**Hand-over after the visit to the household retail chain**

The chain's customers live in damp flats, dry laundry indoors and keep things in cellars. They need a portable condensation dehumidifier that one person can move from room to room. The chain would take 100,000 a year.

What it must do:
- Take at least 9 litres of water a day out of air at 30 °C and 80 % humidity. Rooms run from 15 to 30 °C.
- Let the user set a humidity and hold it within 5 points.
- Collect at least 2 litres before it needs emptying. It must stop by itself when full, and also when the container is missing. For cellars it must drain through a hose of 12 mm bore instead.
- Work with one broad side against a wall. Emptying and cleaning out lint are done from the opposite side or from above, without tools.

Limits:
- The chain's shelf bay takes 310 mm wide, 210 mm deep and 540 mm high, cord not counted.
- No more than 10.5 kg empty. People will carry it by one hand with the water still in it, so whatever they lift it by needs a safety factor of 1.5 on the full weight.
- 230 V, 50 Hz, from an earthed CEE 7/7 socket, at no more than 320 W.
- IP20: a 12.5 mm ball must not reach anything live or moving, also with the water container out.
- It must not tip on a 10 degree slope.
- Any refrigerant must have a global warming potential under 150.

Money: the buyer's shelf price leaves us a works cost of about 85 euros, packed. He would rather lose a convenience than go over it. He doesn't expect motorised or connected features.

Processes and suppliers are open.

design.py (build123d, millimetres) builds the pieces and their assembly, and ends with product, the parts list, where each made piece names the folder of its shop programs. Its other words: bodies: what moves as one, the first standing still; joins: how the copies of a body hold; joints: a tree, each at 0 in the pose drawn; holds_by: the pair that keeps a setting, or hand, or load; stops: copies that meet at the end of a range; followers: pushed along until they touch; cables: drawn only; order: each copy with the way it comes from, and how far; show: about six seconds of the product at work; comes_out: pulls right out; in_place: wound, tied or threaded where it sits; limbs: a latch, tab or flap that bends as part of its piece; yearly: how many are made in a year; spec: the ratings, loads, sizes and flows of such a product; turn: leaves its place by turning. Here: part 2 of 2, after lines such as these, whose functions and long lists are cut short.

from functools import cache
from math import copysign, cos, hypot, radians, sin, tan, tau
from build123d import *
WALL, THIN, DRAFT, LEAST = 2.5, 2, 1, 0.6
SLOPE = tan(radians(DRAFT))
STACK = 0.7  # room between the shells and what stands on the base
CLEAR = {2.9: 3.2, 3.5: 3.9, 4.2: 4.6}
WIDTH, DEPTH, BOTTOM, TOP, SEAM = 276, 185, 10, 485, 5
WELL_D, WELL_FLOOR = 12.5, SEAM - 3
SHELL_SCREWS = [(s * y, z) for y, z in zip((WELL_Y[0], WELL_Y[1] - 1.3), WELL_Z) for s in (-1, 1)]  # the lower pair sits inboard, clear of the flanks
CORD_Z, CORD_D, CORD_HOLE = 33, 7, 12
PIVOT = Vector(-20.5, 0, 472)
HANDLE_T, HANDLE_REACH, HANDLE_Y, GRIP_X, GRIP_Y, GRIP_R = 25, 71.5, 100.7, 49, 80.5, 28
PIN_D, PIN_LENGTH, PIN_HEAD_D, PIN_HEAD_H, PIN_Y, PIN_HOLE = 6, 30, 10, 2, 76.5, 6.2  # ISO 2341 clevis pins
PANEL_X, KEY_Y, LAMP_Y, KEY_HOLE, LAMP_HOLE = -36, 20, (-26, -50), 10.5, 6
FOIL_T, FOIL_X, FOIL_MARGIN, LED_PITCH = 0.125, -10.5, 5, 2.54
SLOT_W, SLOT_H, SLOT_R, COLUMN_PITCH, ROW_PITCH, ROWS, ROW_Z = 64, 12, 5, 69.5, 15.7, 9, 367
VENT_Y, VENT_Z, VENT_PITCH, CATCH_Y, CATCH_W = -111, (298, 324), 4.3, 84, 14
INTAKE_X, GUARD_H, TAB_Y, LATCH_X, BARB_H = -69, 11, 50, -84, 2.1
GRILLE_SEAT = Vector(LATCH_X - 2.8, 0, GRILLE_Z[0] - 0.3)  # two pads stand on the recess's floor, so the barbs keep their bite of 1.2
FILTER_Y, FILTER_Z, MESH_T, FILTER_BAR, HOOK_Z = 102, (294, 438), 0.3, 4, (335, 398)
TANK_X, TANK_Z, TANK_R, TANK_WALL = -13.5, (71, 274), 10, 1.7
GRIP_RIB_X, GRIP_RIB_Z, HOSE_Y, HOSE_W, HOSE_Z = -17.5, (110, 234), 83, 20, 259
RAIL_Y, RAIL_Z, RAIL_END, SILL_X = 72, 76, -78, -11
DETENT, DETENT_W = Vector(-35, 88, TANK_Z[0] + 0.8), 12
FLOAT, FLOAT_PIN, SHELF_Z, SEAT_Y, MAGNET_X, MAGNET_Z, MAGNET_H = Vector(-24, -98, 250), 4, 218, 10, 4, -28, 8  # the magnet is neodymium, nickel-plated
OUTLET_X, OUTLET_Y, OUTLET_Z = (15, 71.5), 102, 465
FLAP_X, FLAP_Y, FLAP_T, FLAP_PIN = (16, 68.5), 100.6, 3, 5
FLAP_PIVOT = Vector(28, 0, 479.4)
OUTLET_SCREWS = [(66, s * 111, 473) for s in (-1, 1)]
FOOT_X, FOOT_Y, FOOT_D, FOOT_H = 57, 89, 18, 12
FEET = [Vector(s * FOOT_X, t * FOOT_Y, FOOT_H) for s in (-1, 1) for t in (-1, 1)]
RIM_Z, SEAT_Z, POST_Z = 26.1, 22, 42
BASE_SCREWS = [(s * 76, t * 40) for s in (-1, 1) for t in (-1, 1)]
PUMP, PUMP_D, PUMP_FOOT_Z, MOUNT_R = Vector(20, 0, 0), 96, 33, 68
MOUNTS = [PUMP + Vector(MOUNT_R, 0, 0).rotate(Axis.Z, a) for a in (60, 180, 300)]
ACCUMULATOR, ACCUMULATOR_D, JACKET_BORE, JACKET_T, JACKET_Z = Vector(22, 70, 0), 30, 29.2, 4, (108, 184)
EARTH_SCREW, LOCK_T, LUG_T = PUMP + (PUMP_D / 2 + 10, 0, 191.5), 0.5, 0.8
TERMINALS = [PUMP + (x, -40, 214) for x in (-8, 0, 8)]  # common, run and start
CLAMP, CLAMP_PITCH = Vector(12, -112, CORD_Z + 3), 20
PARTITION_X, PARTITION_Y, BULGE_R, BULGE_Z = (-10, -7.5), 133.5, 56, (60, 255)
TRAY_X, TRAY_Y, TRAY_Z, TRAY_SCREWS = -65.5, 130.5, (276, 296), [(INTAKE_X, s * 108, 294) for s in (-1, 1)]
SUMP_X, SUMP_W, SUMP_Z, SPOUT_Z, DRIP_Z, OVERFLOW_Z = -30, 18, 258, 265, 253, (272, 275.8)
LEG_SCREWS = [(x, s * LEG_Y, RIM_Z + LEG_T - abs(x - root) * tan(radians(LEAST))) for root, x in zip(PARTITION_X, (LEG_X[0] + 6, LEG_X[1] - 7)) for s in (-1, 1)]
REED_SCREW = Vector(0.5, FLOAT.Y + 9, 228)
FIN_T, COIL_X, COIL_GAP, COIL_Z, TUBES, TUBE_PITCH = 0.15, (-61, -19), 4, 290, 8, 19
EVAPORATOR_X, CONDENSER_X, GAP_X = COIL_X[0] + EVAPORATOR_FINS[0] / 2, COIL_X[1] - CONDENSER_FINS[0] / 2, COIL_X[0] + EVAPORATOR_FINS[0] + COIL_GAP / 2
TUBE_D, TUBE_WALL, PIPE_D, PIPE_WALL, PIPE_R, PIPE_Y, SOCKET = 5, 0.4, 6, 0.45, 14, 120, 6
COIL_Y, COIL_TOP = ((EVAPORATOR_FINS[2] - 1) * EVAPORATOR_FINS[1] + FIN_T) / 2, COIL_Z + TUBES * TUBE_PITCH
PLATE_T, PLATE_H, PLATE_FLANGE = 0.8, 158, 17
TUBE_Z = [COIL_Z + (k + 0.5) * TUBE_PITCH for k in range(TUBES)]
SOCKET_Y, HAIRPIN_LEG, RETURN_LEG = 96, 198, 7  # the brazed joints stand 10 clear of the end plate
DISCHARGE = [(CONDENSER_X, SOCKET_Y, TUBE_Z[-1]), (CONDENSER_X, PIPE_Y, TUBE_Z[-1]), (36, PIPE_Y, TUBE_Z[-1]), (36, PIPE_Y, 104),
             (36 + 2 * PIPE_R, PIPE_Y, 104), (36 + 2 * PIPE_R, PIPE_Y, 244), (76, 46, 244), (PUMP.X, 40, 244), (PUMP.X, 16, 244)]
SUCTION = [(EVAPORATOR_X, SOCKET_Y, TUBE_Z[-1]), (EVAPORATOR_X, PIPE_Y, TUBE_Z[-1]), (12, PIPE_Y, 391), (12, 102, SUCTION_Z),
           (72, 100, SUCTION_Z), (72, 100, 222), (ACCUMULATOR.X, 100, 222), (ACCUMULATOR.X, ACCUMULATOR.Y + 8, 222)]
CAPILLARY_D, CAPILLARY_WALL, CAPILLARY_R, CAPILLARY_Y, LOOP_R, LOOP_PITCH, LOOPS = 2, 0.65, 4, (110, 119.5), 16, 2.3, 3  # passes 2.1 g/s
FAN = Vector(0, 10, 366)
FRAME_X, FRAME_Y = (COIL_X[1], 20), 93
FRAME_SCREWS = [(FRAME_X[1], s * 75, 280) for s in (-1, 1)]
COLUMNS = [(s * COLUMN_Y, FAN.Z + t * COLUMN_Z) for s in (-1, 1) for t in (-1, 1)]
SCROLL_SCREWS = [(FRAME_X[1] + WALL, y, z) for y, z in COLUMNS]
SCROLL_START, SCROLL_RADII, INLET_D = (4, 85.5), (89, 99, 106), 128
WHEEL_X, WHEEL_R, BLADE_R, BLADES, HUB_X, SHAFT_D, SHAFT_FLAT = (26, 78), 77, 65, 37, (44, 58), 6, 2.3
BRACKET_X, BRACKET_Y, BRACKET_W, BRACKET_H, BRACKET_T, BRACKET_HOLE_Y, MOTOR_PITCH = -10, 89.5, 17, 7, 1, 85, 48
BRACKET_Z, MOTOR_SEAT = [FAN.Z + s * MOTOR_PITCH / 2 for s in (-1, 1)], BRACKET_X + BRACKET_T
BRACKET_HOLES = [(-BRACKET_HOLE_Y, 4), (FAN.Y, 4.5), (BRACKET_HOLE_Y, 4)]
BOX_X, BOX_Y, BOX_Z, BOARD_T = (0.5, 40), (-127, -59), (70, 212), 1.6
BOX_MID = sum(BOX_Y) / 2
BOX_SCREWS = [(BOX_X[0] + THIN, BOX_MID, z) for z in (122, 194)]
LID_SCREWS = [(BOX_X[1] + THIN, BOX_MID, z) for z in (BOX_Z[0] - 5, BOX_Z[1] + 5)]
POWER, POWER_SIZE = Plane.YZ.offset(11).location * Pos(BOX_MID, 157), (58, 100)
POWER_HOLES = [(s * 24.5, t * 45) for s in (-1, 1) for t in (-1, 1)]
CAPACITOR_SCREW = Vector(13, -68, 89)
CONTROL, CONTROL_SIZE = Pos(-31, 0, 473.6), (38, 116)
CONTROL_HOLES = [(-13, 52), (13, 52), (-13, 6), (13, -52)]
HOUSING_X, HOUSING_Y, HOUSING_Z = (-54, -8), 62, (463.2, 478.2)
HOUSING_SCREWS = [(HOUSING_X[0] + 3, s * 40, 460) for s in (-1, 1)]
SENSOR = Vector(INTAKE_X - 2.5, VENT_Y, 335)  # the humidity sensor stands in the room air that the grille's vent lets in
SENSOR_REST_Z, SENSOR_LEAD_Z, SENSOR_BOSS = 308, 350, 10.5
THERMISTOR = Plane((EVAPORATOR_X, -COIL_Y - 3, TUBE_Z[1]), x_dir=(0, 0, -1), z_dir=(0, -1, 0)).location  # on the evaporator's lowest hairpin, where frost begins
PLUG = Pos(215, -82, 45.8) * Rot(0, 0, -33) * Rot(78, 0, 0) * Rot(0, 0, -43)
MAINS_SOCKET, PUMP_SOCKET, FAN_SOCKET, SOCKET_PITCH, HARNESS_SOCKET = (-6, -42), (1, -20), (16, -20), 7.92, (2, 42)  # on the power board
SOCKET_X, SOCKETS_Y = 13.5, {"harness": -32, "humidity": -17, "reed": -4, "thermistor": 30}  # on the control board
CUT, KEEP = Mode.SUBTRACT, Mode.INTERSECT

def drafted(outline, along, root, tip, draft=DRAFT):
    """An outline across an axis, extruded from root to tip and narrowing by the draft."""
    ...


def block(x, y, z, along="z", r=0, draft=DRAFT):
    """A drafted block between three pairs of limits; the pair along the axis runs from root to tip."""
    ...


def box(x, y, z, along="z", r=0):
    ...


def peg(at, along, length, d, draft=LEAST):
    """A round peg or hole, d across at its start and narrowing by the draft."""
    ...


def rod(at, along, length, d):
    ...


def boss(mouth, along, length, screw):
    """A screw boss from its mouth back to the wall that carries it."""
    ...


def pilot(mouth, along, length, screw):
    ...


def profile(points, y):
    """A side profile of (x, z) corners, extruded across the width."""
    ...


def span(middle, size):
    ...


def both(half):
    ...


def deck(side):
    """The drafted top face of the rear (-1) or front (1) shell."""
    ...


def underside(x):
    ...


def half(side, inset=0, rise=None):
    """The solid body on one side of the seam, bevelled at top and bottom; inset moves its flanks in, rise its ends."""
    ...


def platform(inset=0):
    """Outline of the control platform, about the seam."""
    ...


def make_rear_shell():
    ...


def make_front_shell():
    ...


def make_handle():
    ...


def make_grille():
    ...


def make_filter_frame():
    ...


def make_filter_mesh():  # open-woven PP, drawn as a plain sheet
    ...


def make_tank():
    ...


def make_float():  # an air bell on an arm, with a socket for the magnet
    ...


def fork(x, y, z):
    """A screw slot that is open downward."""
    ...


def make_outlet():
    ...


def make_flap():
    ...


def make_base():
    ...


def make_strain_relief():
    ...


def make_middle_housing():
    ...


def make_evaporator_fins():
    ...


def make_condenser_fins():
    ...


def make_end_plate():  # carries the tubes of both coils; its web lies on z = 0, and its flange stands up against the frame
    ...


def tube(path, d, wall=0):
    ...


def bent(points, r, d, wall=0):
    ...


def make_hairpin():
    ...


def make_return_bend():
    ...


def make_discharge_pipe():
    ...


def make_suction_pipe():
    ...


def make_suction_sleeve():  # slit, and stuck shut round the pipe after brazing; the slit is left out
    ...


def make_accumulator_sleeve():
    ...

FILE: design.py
def make_capillary():
    (start, low), mid, z = CAPILLARY_Y, (EVAPORATOR_X + CONDENSER_X) / 2, TUBE_Z[0]
    high = low + LOOPS * LOOP_PITCH
    helix = [(mid + LOOP_R * sin(tau * t), low + LOOP_PITCH * t, z + LOOP_R * (1 - cos(tau * t))) for t in (k / 16 for k in range(16 * LOOPS + 1))]
    with BuildLine() as path:
        FilletPolyline((EVAPORATOR_X, start, z), (EVAPORATOR_X, low, z), (mid, low, z), radius=CAPILLARY_R)
        for k in range(0, len(helix) - 1, 2):
            ThreePointArc(*helix[k:k + 3])
        FilletPolyline((mid, high, z), (CONDENSER_X, high, z), (CONDENSER_X, start, z), radius=CAPILLARY_R)
    return tube(path.wire(), CAPILLARY_D, CAPILLARY_WALL)

def frame_form(inset=0, end=FRAME_X[0]):
    return block((FRAME_X[1], end), both(FRAME_Y - inset), (TRAY_Z[1] - 0.45 + inset, COIL_TOP + 3.4 - inset), "x", 4 - inset)


def frame_notch():
    """The way for the motor's leads."""
    return block((FRAME_X[1], FRAME_X[1] - 7), span(-FRAME_Y, 10), span(FAN.Z, 12), "x")


def column_pilots(start):
    """The columns' holes, from one face of the frame to its middle."""
    return [pilot((start, y, z), "x", sum(FRAME_X) / 2 - start, 3.5) for y, z in COLUMNS]


def make_frame():
    back, front = FRAME_X
    gap, tail = GAP_X, COIL_X[0]
    with BuildPart() as p:
        add(frame_form())
        add([block((front, back), (y * 0.95, y * 1.04), span(z, 8), "x", 2, LEAST) for y, z in COLUMNS])
        add([box((x - WALL, x), span(y, 14), (z - 6, TRAY_Z[1] + 1), "x", 2) for x, y, z in FRAME_SCREWS])
        add([frame_form(2.2), frame_notch()], mode=CUT)
        hood = [(back, 2.6), (tail, 2), (tail, 0.4), (gap - 1.5, 0.1), (gap - 1.5, -6), (gap + 1.5, -6), (gap + 1.5, 0.1), (back, 0.4)]
        add(profile([(x, COIL_TOP + z) for x, z in hood], both(100)) & block((back, tail), both(COIL_Y - 0.2), (400, 500), "x", draft=LEAST))
        for y in both(BRACKET_HOLE_Y):
            add([block((back, BRACKET_X), (y * 0.95, y * 1.075), span(z, 8), "x", 2) for z in BRACKET_Z])
            add([pilot((BRACKET_X, y, z), "x", back - BRACKET_X, 3.5) for z in BRACKET_Z], mode=CUT)
        add(column_pilots(back) + column_pilots(front) + [rod(at, "x", -WALL, CLEAR[3.5]) for at in FRAME_SCREWS], mode=CUT)
    return p.part


def make_motor_bracket():  # a channel along y, its web on z = 0 and its flanges up
    t, w = BRACKET_T, BRACKET_W / 2
    with BuildPart() as p:
        add(box(both(w), both(BRACKET_Y), (0, 20), "y", 2 * t))
        add(box(both(w - t), both(BRACKET_Y), (t, 20), "y", t), mode=CUT)
        split(bisect_by=Plane.XY.offset(BRACKET_H), keep=Keep.BOTTOM)
        add([rod((0, y, 0), "z", t, d) for y, d in BRACKET_HOLES], mode=CUT)
    return p.part


def make_fan_housing():
    back, front = FRAME_X[1], FRAME_X[1] + WALL
    with BuildLine() as spiral:
        end, way = Vector(FAN.Y + SCROLL_START[0], FAN.Z + SCROLL_START[1]), Vector(1, 0)
        for r in SCROLL_RADII:
            arc = JernArc(end, way, r, -90)
            end, way = arc @ 1, arc % 1
        Line(end, (end.X, OUTLET_Z - 1))
    with BuildSketch() as band:
        make_face(spiral.wire().offset_2d(1.4).edges())
    with BuildPart() as p:
        add([drafted(band.sketch, "x", front, 92, LEAST), block((front, 92), span(FAN.Y + 66, 2.8), (FAN.Z + 60, OUTLET_Z + 0.3), "x", draft=LEAST)])
        add(box((back, front), (end.X - 1.5, FRAME_Y + 9), (COIL_Z - 4, OUTLET_Z), "x", 1))
        for arc, side in zip(spiral.edges().filter_by(GeomType.CIRCLE)[1:], (110, -110)):  # the back plate follows the scroll's lower half
            y, z, _ = arc.arc_center
            add(rod((back, y, z), "x", WALL, 2 * arc.radius + 3) & box((back, front), (y, y + side), (200, FAN.Z - 20)))
        add(half(1, WALL + STACK), mode=KEEP)
        split(bisect_by=Plane(Pos(back, 0, OUTLET_Z - STACK) * Rot(0, LEAST, 0)), keep=Keep.BOTTOM)
        add(peg((back, FAN.Y, FAN.Z), "x", WALL, INLET_D + 3, 30), mode=CUT)
        add([rod(at, "x", -WALL, CLEAR[3.5]) for at in SCROLL_SCREWS], mode=CUT)
    return p.part


def turned(points):
    """A profile of (radius, z) corners, revolved about z."""
    with BuildPart() as p:
        with BuildSketch(Plane.XZ):
            Polygon(*points, align=None)
        revolve(axis=Axis.Z)
    return p.part


def make_fan_wheel():  # forward-curved blades between a dished disc and an outer ring
    (ring, disc), (shoulder, nut), r = WHEEL_X, HUB_X, WHEEL_R
    with BuildLine() as camber:
        RadiusArc((BLADE_R + 1, 0), (r + 1, -6), 12)  # the tips lead clockwise, the way the scroll widens
    with BuildSketch() as blade:
        make_face(camber.wire().offset_2d(1.05).edges())
    with BuildPart() as p:
        with PolarLocations(0, BLADES):
            add(drafted(blade.sketch, "z", disc - 1, ring, LEAST))
        add(turned([(0, ring), (r + 3, ring), (r + 3, ring + 3), (r, ring + 3), (r - 0.8, disc - THIN), (r - 0.8, disc), (0, disc)]), mode=KEEP)
        add(turned([(r, ring), (r + 3, ring), (r + 3, ring + 3), (r, ring + 3)]))
        add(turned([(0, shoulder), (5.8, shoulder), (6, nut - WALL), (13, nut - WALL), (50.5, disc - THIN), (r - 0.8, disc - THIN), (r - 0.8, disc), (50, disc), (12.5, nut), (0, nut)]))
        add(rod((0, 0, shoulder), "z", nut - shoulder, SHAFT_D + 0.15) - box((SHAFT_FLAT + 0.1, 5), both(5), HUB_X), mode=CUT)
    return p.part


def box_form(inset=0):
    return block((BOX_X[1], BOX_X[0] + inset), (BOX_Y[0] + inset, BOX_Y[1] - inset), (BOX_Z[0] + inset, BOX_Z[1] - inset), "x", 5 - inset)


def box_notches():
    """Cable ways in the box's rim: the cord below, the compressor's leads at the side, the fan's leads and the harness on top."""
    rim = (BOX_X[1], BOX_X[1] - 9)
    return [block(rim, span(-76, 12), span(BOX_Z[0], 10), "x"), block(rim, span(BOX_Y[1], 10), span(130, 16), "x"),
            *[block(rim, span(y, 9), span(BOX_Z[1], 10), "x") for y in (-112, -73)]]


def lid_pilots():
    return [pilot((BOX_X[1], y, z), "x", -12, 3.5) for _, y, z in LID_SCREWS]


def make_electrical_box():
    floor = BOX_X[0] + THIN
    with BuildPart() as p:
        add(box_form())
        add([block((BOX_X[1], BOX_X[1] - 12), span(y, 8), span(z, 11), "x", 3) for _, y, z in LID_SCREWS])
        add([box_form(THIN), *box_notches()], mode=CUT)
        for mouth in [(POWER * Pos(*at)).position for at in POWER_HOLES] + [CAPACITOR_SCREW - (THIN, 0, 0)]:
            add(boss(mouth, "x", floor - mouth.X, 2.9))
            add(pilot(mouth, "x", floor - mouth.X - 0.5, 2.9), mode=CUT)
        add([rod(at, "x", -THIN, CLEAR[3.5]) for at in BOX_SCREWS] + lid_pilots(), mode=CUT)
    return p.part


def make_box_lid():
    x = BOX_X[1]
    with BuildPart() as p:
        add([box((x, x + THIN), BOX_Y, BOX_Z, "x", 5), box((x, x + THIN), span(BOX_MID, 11), (BOX_Z[0] - 11, BOX_Z[1] + 11), "x", 5)])
        add([block((x, x - 3), span(BOX_MID + s * 31, 1.4), (BOX_Z[0] + 70, BOX_Z[1] - 8), "x") for s in (-1, 1)])
        add([rod(at, "x", -THIN, CLEAR[3.5]) for at in LID_SCREWS], mode=CUT)
    return p.part


def housing_form(inset=0):
    return block((HOUSING_X[0] - 0.15 + inset, HOUSING_X[1] - inset), both(HOUSING_Y - inset), (HOUSING_Z[1], HOUSING_Z[0] + inset), r=4 - inset, draft=LEAST)


def housing_notch():
    return block(span(HOUSING_X[1], 8), both(46), (HOUSING_Z[1], CONTROL.position.Z))


def make_control_housing():
    floor = HOUSING_Z[0] + THIN
    with BuildPart() as p:
        add(housing_form())
        add([housing_form(THIN), housing_notch()], mode=CUT)
        for x, y, z in HOUSING_SCREWS:
            add(block((HOUSING_X[0] - 0.02, x + 0.04), span(y, 16), (HOUSING_Z[0], z - 4), draft=LEAST))
            add(fork(x, y, z), mode=CUT)
        for s in (-1, 1):  # a rib behind the head of each handle pin keeps it in
            add(block(span(PIVOT.X, 2.4), (s * (HOUSING_Y - 1), s * (PIN_Y - PIN_HEAD_H - 0.2)), (HOUSING_Z[1], PIVOT.Z - 5), draft=LEAST))
        for at in CONTROL_HOLES:
            mouth = (CONTROL * Pos(*at)).position
            add(boss(mouth, "z", floor - mouth.Z, 2.9))
            add(pilot(mouth, "z", floor - mouth.Z - 0.5, 2.9), mode=CUT)
    return p.part


def bare_board(size, holes):
    with BuildPart() as p:
        with BuildSketch():
            Rectangle(*size)
            with Locations(*holes):
                Circle(CLEAR[2.9] / 2, mode=CUT)
        extrude(amount=BOARD_T)
    return p.part


def make_power_board():
    return bare_board(POWER_SIZE, POWER_HOLES)


def make_control_board():
    x = PANEL_X - CONTROL.position.X
    leads = [rod((x + side, y, 0), "z", BOARD_T, 0.9) for y in LAMP_Y for side in both(LED_PITCH / 2)]
    return bare_board(CONTROL_SIZE, CONTROL_HOLES) - leads - [rod((x, KEY_Y + y, 0), "z", BOARD_T, 2) for y in both(4.5)]

def make_foil():  # unbroken, so that it seals the panel: the key is pressed and the lamps shine through it
    with BuildPart() as p:
        with BuildSketch() as s:
            add(platform(FOIL_MARGIN))
            split(bisect_by=Plane.YZ.offset(FOIL_X - SEAM), keep=Keep.BOTTOM)
            fillet(s.vertices().group_by(Axis.X)[-1], 1.5)
        extrude(amount=FOIL_T)
    return p.part

# Bought parts

def make_compressor():  # with its accumulator, terminal cover and charging stub
    (x, y, z), (sx, sy, sz), r = DISCHARGE[-1], SUCTION[-1], ACCUMULATOR_D / 2
    with BuildPart() as p:
        add(rod(PUMP + (0, 0, 28), "z", 176, PUMP_D))
        fillet(p.edges().filter_by(GeomType.CIRCLE), 14)
        with BuildSketch(Plane.XY.offset(PUMP_FOOT_Z)):
            for m in MOUNTS:
                SlotCenterPoint(tuple((m + PUMP) / 2)[:2], tuple(m)[:2], 28)
            with Locations(*MOUNTS):
                Circle(8, mode=CUT)
        extrude(amount=2.5)
        add(box(span(PUMP.X, 36), (-40, -8), (195, 226), r=6))
        add(bent([(x, 0, 200), (x, 0, z), (x, y + SOCKET, z)], 10, TUBE_D))
        add(Pos(ACCUMULATOR) * turned([(0, 92), (6, 92), (r, 100), (r, JACKET_Z[1]), (6, 190), (0, 190)]))
        add(bent([ACCUMULATOR + (0, 0, 188), ACCUMULATOR + (0, 0, sz), (sx, sy + SOCKET, sz)], 7, TUBE_D))
        add(bent([ACCUMULATOR + (0, 0, 94), ACCUMULATOR + (0, 0, 70), (sx, 28, 70)], 14, 10))
        add([box(span(sx, 2), (30, ACCUMULATOR.Y - 6), (JACKET_Z[0] - 8, JACKET_Z[0])), rod((PUMP.X + 22, 14, 200), "z", 30, 6)])
        add(box((PUMP.X + 40, EARTH_SCREW.X + 6), both(6), (EARTH_SCREW.Z - 5, EARTH_SCREW.Z)))
        add(rod(EARTH_SCREW, "z", -5, 4), mode=CUT)
    return p.part


def make_grommet():
    z, top = PUMP_FOOT_Z - SEAT_Z, POST_Z - SEAT_Z
    return turned([(4.6, 0), (12, 0), (12, z), (8, z), (8, z + 2.5), (9.5, z + 2.5), (8.5, top), (4.6, top)])


def ring(bore, d, height):
    return turned([(bore / 2, 0), (d / 2, 0), (d / 2, height), (bore / 2, height)])


def make_motor():  # along z, which is the product's x
    with BuildPart() as p:
        add([box(both(30.5), both(30.5), (3, 25), r=8), rod((0, 0, MOTOR_SEAT + 2), "z", 43, 24), box((-36, -20), both(16), (-1, 29), r=3)])
        for y in both(MOTOR_PITCH / 2):
            add(rod((0, y, MOTOR_SEAT), "z", 12, 9))
            add(rod((0, y, MOTOR_SEAT), "z", 11, 4), mode=CUT)
        add(rod((0, 0, MOTOR_SEAT + 5), "z", 45, 8), mode=CUT)
    return p.part


def make_motor_shaft():
    shoulder, nut = HUB_X
    with BuildPart() as p:
        add(turned([(0, -4), (3.97, -4), (3.97, shoulder), (SHAFT_D / 2, shoulder), (SHAFT_D / 2, nut - 0.5), (2, nut - 0.5), (2, nut + 8), (0, nut + 8)]))
        add(box((SHAFT_FLAT, 5), both(5), HUB_X), mode=CUT)
    return p.part


def make_reducer(d):  # from the coil's tube to the capillary; the strainer's screen is left out
    mouth, end = TUBE_D / 2 + 0.05, CAPILLARY_D / 2 + 0.05
    return turned([(mouth, 0), (3, 0), (3, 6), (d / 2, 7.5), (d / 2, 11), (1.6, 14), (1.6, 19), (end, 19), (end, 13.5), (mouth, 11)])


def make_capacitor():  # about its screw
    with BuildPart() as p:
        add([box((-10.5, 13), (-52, -6), both(15), "x", 2), box((-THIN, 0), (-7, 4), both(5), "x", 2)])
        add([box((13, 19), span(y, 6.3), span(8, 0.8)) for y in (-40, -20)])
        add(rod((0, 0, 0), "x", -THIN, CLEAR[2.9]), mode=CUT)
    return p.part


def make_reed_sensor():  # about its screw's seat
    with BuildPart() as p:
        add([box((-8, 1.5), (-13, -5), both(12), "x", 1), box((0, 1.5), (-6, 4), both(5), "x", 1)])
        add(rod((0, 0, 0), "x", 2, CLEAR[2.9]), mode=CUT)
    return p.part


def make_humidity_sensor():  # about its screw
    with BuildPart() as p:
        add([box((-BOARD_T, 0), both(6), (-32, 5), "x", 1), box((-7, -BOARD_T), both(5), (-28, -12), "x", 1)])
        add(rod((0, 0, 0), "x", -BOARD_T, CLEAR[2.9]), mode=CUT)
    return p.part


def make_thermistor():  # a probe in a spring clip
    with BuildPart() as p:
        add([ring(TUBE_D, TUBE_D + 1, 7), rod((0, -4.7, 1), "z", 16, 4)])
        add(box(both(2.15), (0, 5), (0, 7)), mode=CUT)
    return p.part


def make_plug():  # CEE 7/7: pins of 4.8 at 19 centres; body, pins and earth contacts are one solid
    with BuildPart() as p:
        add([rod((0, 0, -9), "z", 18, 36.5), box(both(17), both(17), (-20, -9), r=12)])
        add([box(span(s * 18, 4), span(t * 8, 12), (-6, 9)) for s in (-1, 1) for t in (-1, 1)], mode=CUT)
        with BuildSketch(Plane.XY.offset(-20)):
            Polygon((-15, -6), (-6, -30), (6, -30), (15, -6), align=None)
        extrude(amount=12)
        add(peg((0, -29, -14), "y", -26, 12, 2))
        for k in range(4):
            add(box((1.5 * (-1) ** k, 8 * (-1) ** k), span(-36 - 4 * k, 1.6), (-22, -6)) - rod((0, -30, -14), "y", -30, 8), mode=CUT)
        add([box(both(4.5), (5, 19), (8, 9)), rod((0, 10, 9), "z", -16, 5.2), box(both(2), (-19, -16), (-4, 9))], mode=CUT)
        for x in both(9.5):
            add(Pos(x, 0) * turned([(0, 9), (2.4, 9), (2.4, 26), (1.2, 28), (0, 28)]))
    return p.part


def make_ring_terminal():
    with BuildPart() as p:
        add([ring(4.3, 8, LUG_T), box(both(2), (-8, -3), (0, LUG_T)), rod((0, -7, 2), "y", -6, 4)])
    return p.part


def make_lamp():
    with BuildPart() as p:
        add(rod((0, 0, 0), "z", 8.6, 5))
        fillet(p.edges().group_by(Axis.Z)[-1], 2.45)
        add([rod((0, 0, 0), "z", 1, 5.8), *[box(span(x, 0.5), both(0.25), (-4, 0)) for x in both(LED_PITCH / 2)]])
    return p.part


def make_screw(d, length, pointed=True):
    head = 1.9 * d if pointed else 2 * d
    tip = [(0.1 * d, -length), (d / 2, 0.8 * d - length)] if pointed else [(d / 2, -length)]
    return turned([(0, -length), *tip, (d / 2, 0), (head / 2, 0), (head / 2, 0.48 * d), (0.33 * head, 0.8 * d), (0, 0.8 * d)])


def make_handle_pin():
    r, head = PIN_D / 2, PIN_HEAD_D / 2
    return turned([(0, -PIN_HEAD_H), (head, -PIN_HEAD_H), (head, 0), (r, 0), (r, PIN_LENGTH - 2), (r - 1, PIN_LENGTH), (0, PIN_LENGTH)])


def make_nut():
    with BuildPart() as p:
        with BuildSketch():
            RegularPolygon(3.5, 6, major_radius=False)
            Circle(2, mode=CUT)
        extrude(amount=5)
    return p.part


def facing(at, way):
    """The place of a part whose z points along way."""
    return Plane(Vector(at), z_dir=way).location


if __name__ == "__main__":
    X, Y, Z = Vector(1, 0, 0), Vector(0, 1, 0), Vector(0, 0, 1)
    fan, lamps = Pos(FAN) * Plane.YZ.location, [Vector(PANEL_X, y, CONTROL.position.Z + BOARD_T) for y in (KEY_Y, *LAMP_Y)]
    filter_place = Plane((INTAKE_X, 0, sum(FILTER_Z) / 2), x_dir=-Y, z_dir=-X).location
    coils = (EVAPORATOR_X, CONDENSER_X)
    end_plate, hairpin, return_bend, bracket, grommet = make_end_plate(), make_hairpin(), make_return_bend(), make_motor_bracket(), make_grommet()
    small, short, medium, mount, long, machine = (make_screw(*size) for size in ((2.9, 9.5), (3.5, 9.5), (3.5, 13), (4.2, 16), (4.2, 50), (4, 8, False)))
    foot, washer, pin = peg((0, 0, 0), "z", -FOOT_H, FOOT_D, 7), ring(4.5, 20, 1.5), make_handle_pin()
    o_ring, led, lock = Solid.make_torus(FLAP_PIN / 2 + 0.75, 0.75), make_lamp(), ring(4.3, 8, LOCK_T)
    assembly = Compound(children=[
        Location() * make_rear_shell(),  # Rear shell-1
        Location() * make_front_shell(),  # Front shell-1
        Location() * make_base(),  # Base-1
        *[Pos(at) * foot for at in FEET],  # Foot
        Pos(PIVOT) * Rot(0, 90, 0) * make_handle(),  # Handle-1
        *[facing(PIVOT + Y * s * PIN_Y, Y * s) * pin for s in (-1, 1)],  # Handle pin
        Location() * make_grille(),  # Grille-1
        filter_place * Pos(0, 0, MESH_T) * make_filter_frame(),  # Filter frame-1
        filter_place * make_filter_mesh(),  # Filter mesh-1
        Location() * make_tank(),  # Tank-1
        Pos(FLOAT) * make_float(),  # Float-1
        Pos(FLOAT + (MAGNET_X, 0, MAGNET_Z)) * rod((0, 0, 0), "z", MAGNET_H, 6),  # Magnet-1
        Location() * make_outlet(),  # Air outlet-1
        Pos(FLAP_PIVOT) * Rot(0, DRAFT, 0) * make_flap(),  # Flap-1
        *[facing(FLAP_PIVOT + Y * s * (FLAP_Y + 0.58), Y) * o_ring for s in (-1, 1)],  # Friction ring
        Location() * make_middle_housing(),  # Middle housing-1
        Location() * make_compressor(),  # Compressor-1
        Pos(ACCUMULATOR + Z * JACKET_Z[0]) * make_accumulator_sleeve(),  # Accumulator sleeve-1
        *[Pos(m + Z * SEAT_Z) * grommet for m in MOUNTS],  # Grommet
        *[Pos(m + Z * POST_Z) * washer for m in MOUNTS],  # Mount washer
        *[Pos(m + Z * (POST_Z + 1.5)) * mount for m in MOUNTS],  # Mount screw
        Pos(EVAPORATOR_X, COIL_Y, FAN.Z) * Rot(90, 0, 0) * make_evaporator_fins(),  # Evaporator fins-1
        Pos(CONDENSER_X, COIL_Y, FAN.Z) * Rot(90, 0, 0) * make_condenser_fins(),  # Condenser fins-1
        *[Plane((0, s * COIL_Y, FAN.Z), x_dir=X, z_dir=Y * s).location * end_plate for s in (-1, 1)],  # End plate
        *[Pos(x, SOCKET_Y + SOCKET, z) * Rot(0, 0, 180) * hairpin for x in coils for z in TUBE_Z[::2]],  # Hairpin
        *[Pos(x, SOCKET_Y, z) * return_bend for x in coils for z in TUBE_Z[1:-1:2]],  # Return bend
        Location() * make_discharge_pipe(),  # Discharge pipe-1
        Location() * make_suction_pipe(),  # Suction pipe-1
        Location() * make_suction_sleeve(),  # Suction sleeve-1
        Location() * make_capillary(),  # Capillary-1
        facing((EVAPORATOR_X, SOCKET_Y, TUBE_Z[0]), Y) * make_reducer(6.2),  # Reducer-1
        facing((CONDENSER_X, SOCKET_Y, TUBE_Z[0]), Y) * make_reducer(9),  # Strainer-1
        THERMISTOR * make_thermistor(),  # Coil thermistor-1
        Location() * make_frame(),  # Frame-1
        *[Pos(MOTOR_SEAT, 0, z) * Rot(0, -90, 0) * bracket for z in BRACKET_Z],  # Motor bracket
        fan * make_motor(),  # Fan motor-1
        fan * make_motor_shaft(),  # Motor shaft-1
        fan * make_fan_wheel(),  # Fan wheel-1
        fan * Pos(0, 0, HUB_X[1]) * ring(4.3, 9, 0.8),  # Wheel washer-1
        fan * Pos(0, 0, HUB_X[1] + 0.8) * make_nut(),  # Wheel nut-1
        Location() * make_fan_housing(),  # Fan housing-1
        Location() * make_electrical_box(),  # Electrical box-1
        Location() * make_box_lid(),  # Box lid-1
        POWER * make_power_board(),  # Power board-1
        Pos(CAPACITOR_SCREW) * make_capacitor(),  # Run capacitor-1
        Pos(CLAMP) * make_strain_relief(),  # Strain relief-1
        Pos(REED_SCREW) * make_reed_sensor(),  # Water sensor-1
        Pos(SENSOR) * make_humidity_sensor(),  # Humidity sensor-1
        Location() * make_control_housing(),  # Control housing-1
        CONTROL * make_control_board(),  # Control board-1
        Pos(lamps[0]) * (box(both(6), both(6), (0, 3.5)) - rod((0, 0, 1), "z", 3, 4)),  # Key switch-1
        Pos(lamps[0]) * turned([(0, 1.5), (1.95, 1.5), (1.95, 4), (4.8, 4), (4.8, 8.2), (2.5, 8.4), (2, 9), (0, 9)]),  # Key-1
        *[Pos(at) * led for at in lamps[1:]],  # Lamp
        deck(-1) * make_foil(),  # Display foil-1
        PLUG * make_plug(),  # Plug-1
        *[facing((WELL_FLOOR, y, z), -X) * long for y, z in SHELL_SCREWS],  # Shell screw
        *[facing((x, y, underside(x) - 0.05), -Z) * medium for x, y in BASE_SCREWS],  # Base screw
        *[Pos(at) * medium for at in LEG_SCREWS],  # Leg screw
        *[Pos(CLAMP + (s * CLAMP_PITCH / 2, 0, 3)) * medium for s in (-1, 1)],  # Clamp screw
        *[facing(at, X) * medium for at in FRAME_SCREWS],  # Frame screw
        *[facing(at, X) * medium for at in SCROLL_SCREWS],  # Scroll screw
        *[facing((COIL_X[1] - PLATE_T, y, z), -X) * medium for y, z in COLUMNS],  # Coil screw
        *[facing(at, -X) * small for at in TRAY_SCREWS],  # Tray screw
        *[facing((MOTOR_SEAT, y, z), X) * short for y in both(BRACKET_HOLE_Y) for z in BRACKET_Z],  # Bracket screw
        *[facing((BRACKET_X, FAN.Y, z), -X) * lock for z in BRACKET_Z],  # Motor washer
        *[facing((BRACKET_X - LOCK_T, FAN.Y, z), -X) * machine for z in BRACKET_Z],  # Motor screw
        Pos(EARTH_SCREW) * make_ring_terminal(),  # Earth terminal-1
        Pos(EARTH_SCREW + Z * LUG_T) * lock,  # Earth washer-1
        Pos(EARTH_SCREW + Z * (LUG_T + LOCK_T)) * machine,  # Earth screw-1
        *[facing(at, X) * short for at in BOX_SCREWS],  # Box screw
        *[facing(at, X) * medium for at in LID_SCREWS],  # Lid screw
        *[POWER * Pos(*at, BOARD_T) * small for at in POWER_HOLES],  # Power board screw
        *[CONTROL * Pos(*at, BOARD_T) * small for at in CONTROL_HOLES],  # Control board screw
        *[facing(at, X) * small for at in HOUSING_SCREWS],  # Housing screw
        *[facing((x - WALL, y, z), -X) * small for x, y, z in OUTLET_SCREWS],  # Outlet screw
        *[facing(at, way) * small for at, way in ((CAPACITOR_SCREW, X), (REED_SCREW + X * 1.5, X), (SENSOR - X * BOARD_T, -X))],  # Part screw
    ])


def made(name, material, finish, **more):
    return {name: {"folder": name.lower().replace(" ", "_"), "material": material, "finish": finish, **more}}


def bought(name, what, finish=None, material=None, grams=None, **more):
    given = {"bought": what, "finish": finish, "material": material, "grams": grams, **more}
    return {name: {key: value for key, value in given.items() if value}}


def copies(name, count, first=1):
    return [f"{name}-{k}" for k in range(first, first + count)]


def put(names, way, travel=40):
    return {"put": names.split(", ") if isinstance(names, str) else names, "from": way, "travel": travel}


def thread(male, start, end):
    return {"male": male, "d": 4, "pitch": 0.7, "from": list(start), "to": list(end)}


def cable(d, colour, *points):
    points = [Vector(p) for p in points]
    ways = [(points[min(k + 1, len(points) - 1)] - points[max(k - 1, 0)]).normalized() for k in range(len(points))]
    return {"d": d, "finish": f"{colour} plastic", "through": [["cabinet", p, way] for p, way in zip(points, ways)]}


def on(place, *at):
    return (place * Pos(*at)).position


def pad(socket, pin=0):
    """The end of a lead at a socket of the power board."""
    return [on(POWER, socket[0] + pin * SOCKET_PITCH, socket[1], z) for z in (16, BOARD_T)]


def tab(y):
    return [CAPACITOR_SCREW + (23, y, 12), CAPACITOR_SCREW + (18, y, 8)]


def to_pump(pin, z):
    end = TERMINALS[pin]
    return [(WAY, BOX_Y[1] - 5, z), (WAY, BOX_Y[1] + 3, z), (end.X + 5, -53, 160), end + (0, -11, -8), end]


def to_motor(row, y, rise=0):
    z = FAN.Z + 3 * row
    return [(14 + 2 * row, -106, 280), (14 + 2 * row, -106, 345), (16.5, -97, z), (16.5, -80, z), (16, y - 8, z + rise), (16, y, z + rise)]


def to_panel(socket):
    y = SOCKETS_Y[socket]
    return [(3, y * 0.5 + 50 * y / abs(y), 455), (2, y, 472), on(CONTROL, 24, y, 4), on(CONTROL, SOCKET_X, y, BOARD_T + 1)]


WAY, EARTH, LUG = BOX_X[1] - 4.5, "#9bc53d", EARTH_SCREW + (0, -12, 2)
CORD_END, PROBE = (WAY, -76, 78), on(THERMISTOR, 0, -4.7, 17)
WHITE, GREY, BLACK = "#eeeeea plastic", "#b9bcbf plastic", "black plastic"
UP, DOWN, FRONT, REAR, LEFT, RIGHT = [0, 0, 1], [0, 0, -1], [1, 0, 0], [-1, 0, 0], [0, 1, 0], [0, -1, 0]
MOTOR = "shaded-pole fan motor 230 V 25 W 1400 rpm clockwise with thermal fuse"
SWITCH, LOCK = "tactile switch 12 x 12 with round cap", "serrated lock washer DIN 6798 A 4.3"
COILS = [(f"{name} fins-1", copies("Hairpin", 4, 4 * k + 1), copies("Return bend", 3, 3 * k + 1)) for k, name in enumerate(("Evaporator", "Condenser"))]

product = {
    "name": "Portable condensation dehumidifier, 10 l a day",
    "yearly": 100000,
    "pieces": {
        **made("Rear shell", "ABS V0", WHITE), **made("Front shell", "ABS V0", WHITE), **made("Base", "ABS V0", GREY),
        **made("Handle", "ABS", WHITE), **made("Grille", "ABS", WHITE), **made("Tank", "ABS", WHITE), **made("Float", "PP", GREY),
        **made("Filter frame", "PP", GREY), **made("Filter mesh", "fabric", "clear"), **made("Display foil", "PET", "clear"),
        **made("Air outlet", "ABS", WHITE), **made("Flap", "ABS", WHITE), **made("Middle housing", "ABS V0", GREY),
        **made("Frame", "PP V0", BLACK), **made("Fan housing", "PP V0", BLACK), **made("Fan wheel", "PP-GF30", GREY),
        **made("Motor bracket", "galvanised steel DX51D", "zinc steel"), **made("End plate", "galvanised steel DX51D", "zinc steel"),
        **made("Evaporator fins", "aluminium 3003-H14", "aluminium"), **made("Condenser fins", "aluminium 3003-H14", "aluminium"),
        **made("Hairpin", "copper", "copper"), **made("Return bend", "copper", "copper"), **made("Capillary", "copper", "copper"),
        **made("Discharge pipe", "copper", "copper"), **made("Suction pipe", "copper", "copper"),
        **made("Suction sleeve", "foam", "black rubber"), **made("Accumulator sleeve", "foam", "black rubber"),
        **made("Electrical box", "ABS V0", BLACK), **made("Box lid", "ABS V0", BLACK), **made("Control housing", "ABS V0", BLACK), **made("Strain relief", "PA6", GREY),

        **made("Power board", "FR4", "green"), **made("Control board", "FR4", "green"),
        **bought("Compressor", "hermetic rotary compressor R290 230 V 250 W with accumulator and overload protector", "black paint", "steel", 5200,
                 threads=[thread(False, EARTH_SCREW, EARTH_SCREW - (0, 0, 5))]),
        **bought("Grommet", "compressor mounting grommet 24 x 20", "black rubber", "rubber NR", 7),
        **bought("Mount washer", "mudguard washer 4.5 x 20 x 1.5", "zinc steel", "steel", 3),

        **bought("Strainer", "spun copper strainer, 5 to 2", "copper", "copper"), **bought("Reducer", "copper solder reducer, 5 to 2", "copper", "copper"),
        **bought("Fan motor", MOTOR, "zinc steel", "steel", 680, threads=[thread(False, (0, y, MOTOR_SEAT), (0, y, MOTOR_SEAT + 11)) for y in both(MOTOR_PITCH / 2)]),
        **bought("Motor shaft", MOTOR, "steel", "steel", threads=[thread(True, (0, 0, HUB_X[1]), (0, 0, HUB_X[1] + 8))]),
        **bought("Run capacitor", "motor run capacitor CBB61 8 uF 450 V", BLACK, "PP", 45),
        **bought("Water sensor", "reed switch sensor 15 AT with flange, 5 V", BLACK, "PA6", 4),
        **bought("Humidity sensor", "humidity sensor module 5 V", "#3a7fc1 plastic", "ABS", 3),
        **bought("Coil thermistor", "NTC thermistor 10k with pipe clip", "copper", "phosphor bronze"),
        **bought("Key switch", SWITCH, BLACK, "PA6", 1), **bought("Key", SWITCH, GREY, "ABS", 0.4), **bought("Lamp", "LED 5", "clear"),
        **bought("Plug", "angled mains plug CEE 7/7 16 A 250 V, moulded on its cord", WHITE, "PVC", 45),
        **bought("Foot", "FOOT 18x12", "grey rubber"), **bought("Magnet", f"MAGNET 6x{MAGNET_H}"), **bought("Friction ring", "ORING 5x1.5"),
        **bought("Handle pin", "clevis pin ISO 2341 A 6 x 30", "zinc steel", "steel", 8),
        **bought("Wheel washer", "ISO7089 M4"), **bought("Wheel nut", "ISO10511 M4"),
        **bought("Motor washer", LOCK, "zinc steel", "spring steel"), **bought("Earth washer", LOCK, "zinc steel", "spring steel"),
        **bought("Earth terminal", "crimp ring terminal M4, 1.5 to 2.5 mm2", "tin", "copper"),
        **{f"{name} screw": {"bought": size} for size, names in (
            ("TAPPING 4.2x50", ["Shell"]), ("TAPPING 4.2x16", ["Mount"]), ("TAPPING 3.5x9.5", ["Box", "Bracket"]), ("ISO7045 M4x8", ["Motor", "Earth"]),
            ("TAPPING 3.5x13", ["Base", "Leg", "Clamp", "Frame", "Scroll", "Coil", "Lid"]),
            ("TAPPING 2.9x9.5", ["Power board", "Control board", "Housing", "Outlet", "Tray", "Part"])) for name in names}},
    "bodies": {"cabinet": ["Base-1"], "handle": ["Handle-1"], "flap": ["Flap-1", *copies("Friction ring", 2)], "tank": ["Tank-1"],
               "float": ["Float-1", "Magnet-1"], "fan": ["Motor shaft-1", "Fan wheel-1", "Wheel washer-1", "Wheel nut-1"], "key": ["Key-1"]},
    "joins": [
        *[[foot, "Base-1", "glue"] for foot in copies("Foot", 4)], ["Display foil-1", "Rear shell-1", "glue"],
        ["Magnet-1", "Float-1", "snap"],
        ["Float-1", "Tank-1", "snap"],  # its pivots click into the seats and turn there
        *[[grommet, "Compressor-1", "snap"] for grommet in copies("Grommet", 3)],
        ["Grille-1", "Rear shell-1", "snap"], ["Filter frame-1", "Rear shell-1", "snap"], ["Filter mesh-1", "Filter frame-1", "weld"],
        # The hairpins slide in loose and are then expanded into the collars and end plates with a mandrel
        *[[hairpin, plate, "press"] for fins, hairpins, _ in COILS for hairpin in hairpins for plate in (fins, *copies("End plate", 2))],
        # The refrigerant joints are torch-brazed with copper-phosphorus rod, the plastics shielded
        *[[bend, hairpins[k + j], "solder"] for _, hairpins, bends in COILS for k, bend in enumerate(bends) for j in (0, 1)],
        *[[a, b, "solder"] for run in (("Hairpin-8", "Discharge pipe-1", "Compressor-1", "Suction pipe-1", "Hairpin-4"),
                                       ("Hairpin-5", "Strainer-1", "Capillary-1", "Reducer-1", "Hairpin-1")) for a, b in zip(run, run[1:])],
        ["Coil thermistor-1", "Hairpin-1", "snap"], ["Suction sleeve-1", "Suction pipe-1", "press"], ["Accumulator sleeve-1", "Compressor-1", "press"],
        *[[part, "Control board-1", "solder"] for part in ("Key switch-1", *copies("Lamp", 2))]],
    "joints": [
        {"name": "handle", "type": "hinge", "on": "cabinet", "moves": "handle", "at": PIVOT, "axis": RIGHT, "range": [0, 91], "holds_by": "hand"},
        {"name": "flap", "type": "hinge", "on": "cabinet", "moves": "flap", "at": FLAP_PIVOT, "axis": RIGHT, "range": [0, 91], "holds_by": ["Friction ring-1", "Air outlet-1"]},
        {"name": "tank", "type": "slide", "on": "cabinet", "moves": "tank", "at": [TANK_X, 0, RAIL_Z], "axis": REAR, "range": [0, 90], "comes_out": True,
         "holds_by": ["Middle housing-1", "Tank-1"]},
        {"name": "float", "type": "hinge", "on": "tank", "moves": "float", "at": FLOAT, "axis": LEFT, "range": [0, 33.5], "holds_by": "load"},  # the reed opens at about 20
        {"name": "fan", "type": "hinge", "on": "cabinet", "moves": "fan", "at": FAN, "axis": REAR},
        {"name": "key", "type": "slide", "on": "cabinet", "moves": "key", "at": [PANEL_X, KEY_Y, TOP], "axis": DOWN, "range": [0, 0.3]}],
    "stops": [{"joint": "handle", "at": at, "between": ["Handle-1", "Rear shell-1"]} for at in (0, 91)]
    + [{"joint": "flap", "at": at, "between": ["Flap-1", "Air outlet-1"]} for at in (0, 91)]
    + [{"joint": "float", "at": at, "between": ["Float-1", "Tank-1"]} for at in (0, 33.5)]
    + [{"joint": "tank", "at": 0, "between": ["Tank-1", "Middle housing-1"]}],
    "limbs": [{"name": "detent", "of": "Middle housing-1", "box": [DETENT + (-6, -7, -6), [PARTITION_X[0] - 1, DETENT.Y + 7, DETENT.Z + 1]],
               "at": [PARTITION_X[0] - 1, DETENT.Y, DETENT.Z - 3.8], "axis": RIGHT, "range": [0, 3]}],
    "followers": [{"joint": "detent", "between": ["detent", "Tank-1"], "toward": -1}],
    "cables": [
        cable(CORD_D, "#eeeeea", on(PLUG, 0, -55, -14), on(PLUG, 0, -62, -14), (150, -100, 4), (112, -135, 6), (70, -160, 15), (30, -168, 29), (SEAM + 3, -155, CORD_Z),
              (SEAM, -142, CORD_Z), (SEAM + 1, -131, CORD_Z), CLAMP + (0, -6, -3), CLAMP + (0, 6, -3), (20, -92, 41), (33, -79, 55), (WAY, -76, 68), CORD_END),
        cable(2.2, "brown", CORD_END, (WAY, -92, 90), (34, -99, 108), *pad(MAINS_SOCKET)),
        cable(2.2, "blue", CORD_END, (WAY, -80, 95), (34, -88, 110), *pad(MAINS_SOCKET, 1)),
        cable(2.2, EARTH, CORD_END, (WAY, -69, 100), (WAY, -66, 120), (WAY, -58, 125), (48, -50, 138), (72, -34, 178), LUG + (0, -8, 0), LUG),
        cable(2.2, "red", *pad(PUMP_SOCKET)[::-1], (WAY, -80, 133), *to_pump(0, 135)),
        cable(2.2, "blue", *pad(PUMP_SOCKET, 1)[::-1], (WAY, -95, 120), *tab(-40)),
        cable(2.2, "blue", *tab(-40)[::-1], (WAY, -88, 118), (WAY, -72, 131), *to_pump(1, 132)),  # neutral loops on from the capacitor's 6.3 receptacle, which takes two leads
        cable(2.2, "white", *tab(-20)[::-1], (WAY, -76, 118), *to_pump(2, 128)),
        *[cable(1.8, colour, *pad(FAN_SOCKET, k)[::-1], (WAY, -75 + 4 * k, 180), (WAY, -75 + 4 * k, 216), (20, -90 + 3 * k, 245), *to_motor(k - 1, FAN.Y - 36)) for k, colour in enumerate(("black", "blue"))],
        cable(1.8, EARTH, LUG, LUG + (-1, -9, 3), (55, -55, 228), (20, -80, 245), *to_motor(1, FAN.Y - 30.5, 20)),
        cable(4, "grey", *pad(HARNESS_SOCKET)[::-1], (WAY, -110, 203), (WAY, -112, 216), (12, -120, 255), (4, -118, 400), (4, -106, 448), *to_panel("harness")),
        cable(2.5, "black", REED_SCREW + (-3, -9, 12), REED_SCREW + (-3, -10, 22), (-2, -114, 285), (-2, -112, 430), (0, -96, 451), *to_panel("reed")),
        cable(2.5, "black", SENSOR + (-0.8, 0, 5), SENSOR + (-0.8, 0, 11), (INTAKE_X, VENT_Y, SENSOR_LEAD_Z), (-62, -113, SENSOR_LEAD_Z + 2),
              (-45, -119, 380), (-20, -112, 442), (-2, -92, 451), *to_panel("humidity")),
        cable(2.5, "black", PROBE, PROBE + (1, -3, 2), (-46, -113, 345), (-16, -106, 440), (-4, -86, 451), (-2, 0, 451), *to_panel("thermistor")[1:])],
    "order": [
        put("Base-1", UP), put(copies("Foot", 4), DOWN),
        {"group": "pump", "steps": [put("Compressor-1", UP), put(copies("Grommet", 3), DOWN)]}, put("@pump", UP),
        put(copies("Mount washer", 3), UP, 10), put(copies("Mount screw", 3), UP, 220),
        put("Earth terminal-1", UP, 10), put("Earth washer-1", UP, 10), put("Earth screw-1", UP, 220),
        {"put": ["Middle housing-1"], "path": [[0, 0, 2], [-120, 0, 0]]}, put(copies("Leg screw", 4), UP, 280),
        put("Accumulator sleeve-1", UP, 120), put("Water sensor-1", FRONT), put("Part screw-2", FRONT),
        {"group": "coils", "steps": [put("End plate-2", UP), put("Evaporator fins-1, Condenser fins-1", RIGHT), put("End plate-1", RIGHT), put(copies("Hairpin", 8), RIGHT, 220),
                                     put(copies("Return bend", 6), LEFT), put("Reducer-1, Strainer-1", LEFT), put("Capillary-1", LEFT)]},
        put("@coils", UP), put("Suction pipe-1", LEFT), put("Discharge pipe-1", LEFT, 110), {"put": ["Suction sleeve-1"], "in_place": "opened"},
        # Here the circuit is evacuated and charged with R290 through the compressor's stub; the charge is no piece
        put("Strain relief-1", UP, 10), put(copies("Clamp screw", 2), UP, 280),
        put("Frame-1", UP, 200), put(copies("Frame screw", 2), FRONT), put(copies("Coil screw", 4), REAR, 70), put("Coil thermistor-1", REAR),
        {"group": "drive", "steps": [put("Fan motor-1, Motor shaft-1", FRONT), put(copies("Motor bracket", 2), REAR),
                                     put(copies("Motor washer", 2), REAR), put(copies("Motor screw", 2), REAR)]},
        put("@drive", FRONT, 60), put(copies("Bracket screw", 4), FRONT), put("Fan housing-1", FRONT, 80), put(copies("Scroll screw", 4), FRONT, 80),
        put("Fan wheel-1", FRONT, 80), put("Wheel washer-1", FRONT), put("Wheel nut-1", FRONT),
        put("Electrical box-1", FRONT), put(copies("Box screw", 2), FRONT, 60), put("Power board-1, Run capacitor-1", FRONT, 60),
        put([*copies("Power board screw", 4), "Part screw-1"], FRONT, 60), put("Box lid-1", FRONT), put(copies("Lid screw", 2), FRONT),
        {"group": "controls", "steps": [put("Control board-1", UP), put("Key switch-1, Key-1", UP), put(copies("Lamp", 2), UP)]},
        {"group": "panel", "steps": [put("Control housing-1", UP), put("@controls", UP), put(copies("Control board screw", 4), UP)]},
        {"group": "rear", "steps": [
            put("Rear shell-1", UP), put("Handle-1", UP), put("Handle pin-1", LEFT, 35), put("Handle pin-2", RIGHT, 35),
            {"put": ["@panel"], "path": [[0, 0, -4], [0, 0, -3], [90, 0, 0]]}, put(copies("Housing screw", 2), FRONT, 70),
            put("Display foil-1", UP, 10), put("Humidity sensor-1", REAR), put("Part screw-3", REAR)]},
        {"group": "vane", "steps": [put("Flap-1", UP), put("Friction ring-1", RIGHT), put("Friction ring-2", LEFT)]},
        {"group": "outlet", "steps": [put("Air outlet-1", UP), put("@vane", UP)]},
        {"group": "front", "steps": [put("Front shell-1", UP), put("@outlet", [-1, 0, SLOPE], 90), put(copies("Outlet screw", 2), REAR, 70)]},
        put("@rear", REAR, 120), put(copies("Tray screw", 2), REAR, 70), put("@front", FRONT, 120), put(copies("Shell screw", 4), REAR, 130), put(copies("Base screw", 4), DOWN),
        {"group": "bell", "steps": [put("Float-1", UP), put("Magnet-1", DOWN)]},
        {"group": "tank", "steps": [put("Tank-1", UP), put("@bell", UP, 80)]}, put("@tank", REAR, 100),
        {"group": "filter", "steps": [put("Filter frame-1", UP), put("Filter mesh-1", FRONT)]}, put("@filter", REAR),
        {"put": ["Grille-1"], "turn": {"at": GRILLE_SEAT, "axis": RIGHT, "angle": 12}, "path": [[0, 0, 3], [-40, 0, 0]]},
        put("Plug-1", UP)],  # the plug is one with its cord, which goes in before the strain relief
    "spec": {"grams": 9500, "volts": 230, "watts": 280, "ip": 20,
             "loads": [{"on": "Handle-1", "newtons": 113, "way": UP, "at": PIVOT + (0, 0, GRIP_X)}, {"on": "Tank-1", "newtons": 22, "way": DOWN, "at": [-60, 0, TANK_Z[0] + WALL]},
                       {"in": "Discharge pipe-1", "bar": 26}, {"in": "Hairpin-8", "bar": 26}, {"in": "Suction pipe-1", "bar": 10}],
             "flows": [{"of": "air", "bar": 0.001, "in": [-88, 0, ROW_Z], "out": [45, 0, TOP - 8], "open": {"flap": 70}, "bore": 6},
                       {"of": "water", "bar": 0, "in": [-25, 0, TRAY_Z[0] + 9], "out": [SUMP_X - 18, HOSE_Y, SPOUT_Z], "bore": 6}]},
    "show": [{"move": {"handle": 91}, "seconds": 0.8}, {"move": {"flap": 70}, "seconds": 0.7}, {"move": {"key": 0.3}, "seconds": 0.2},
             {"move": {"key": 0}, "light": True, "seconds": 0.2}, {"move": {"fan": 1440, "float": 20}, "seconds": 2, "steady": True},
             {"move": {"tank": 85}, "seconds": 1}, {"move": {"tank": 0, "float": 0}, "seconds": 1}],
}
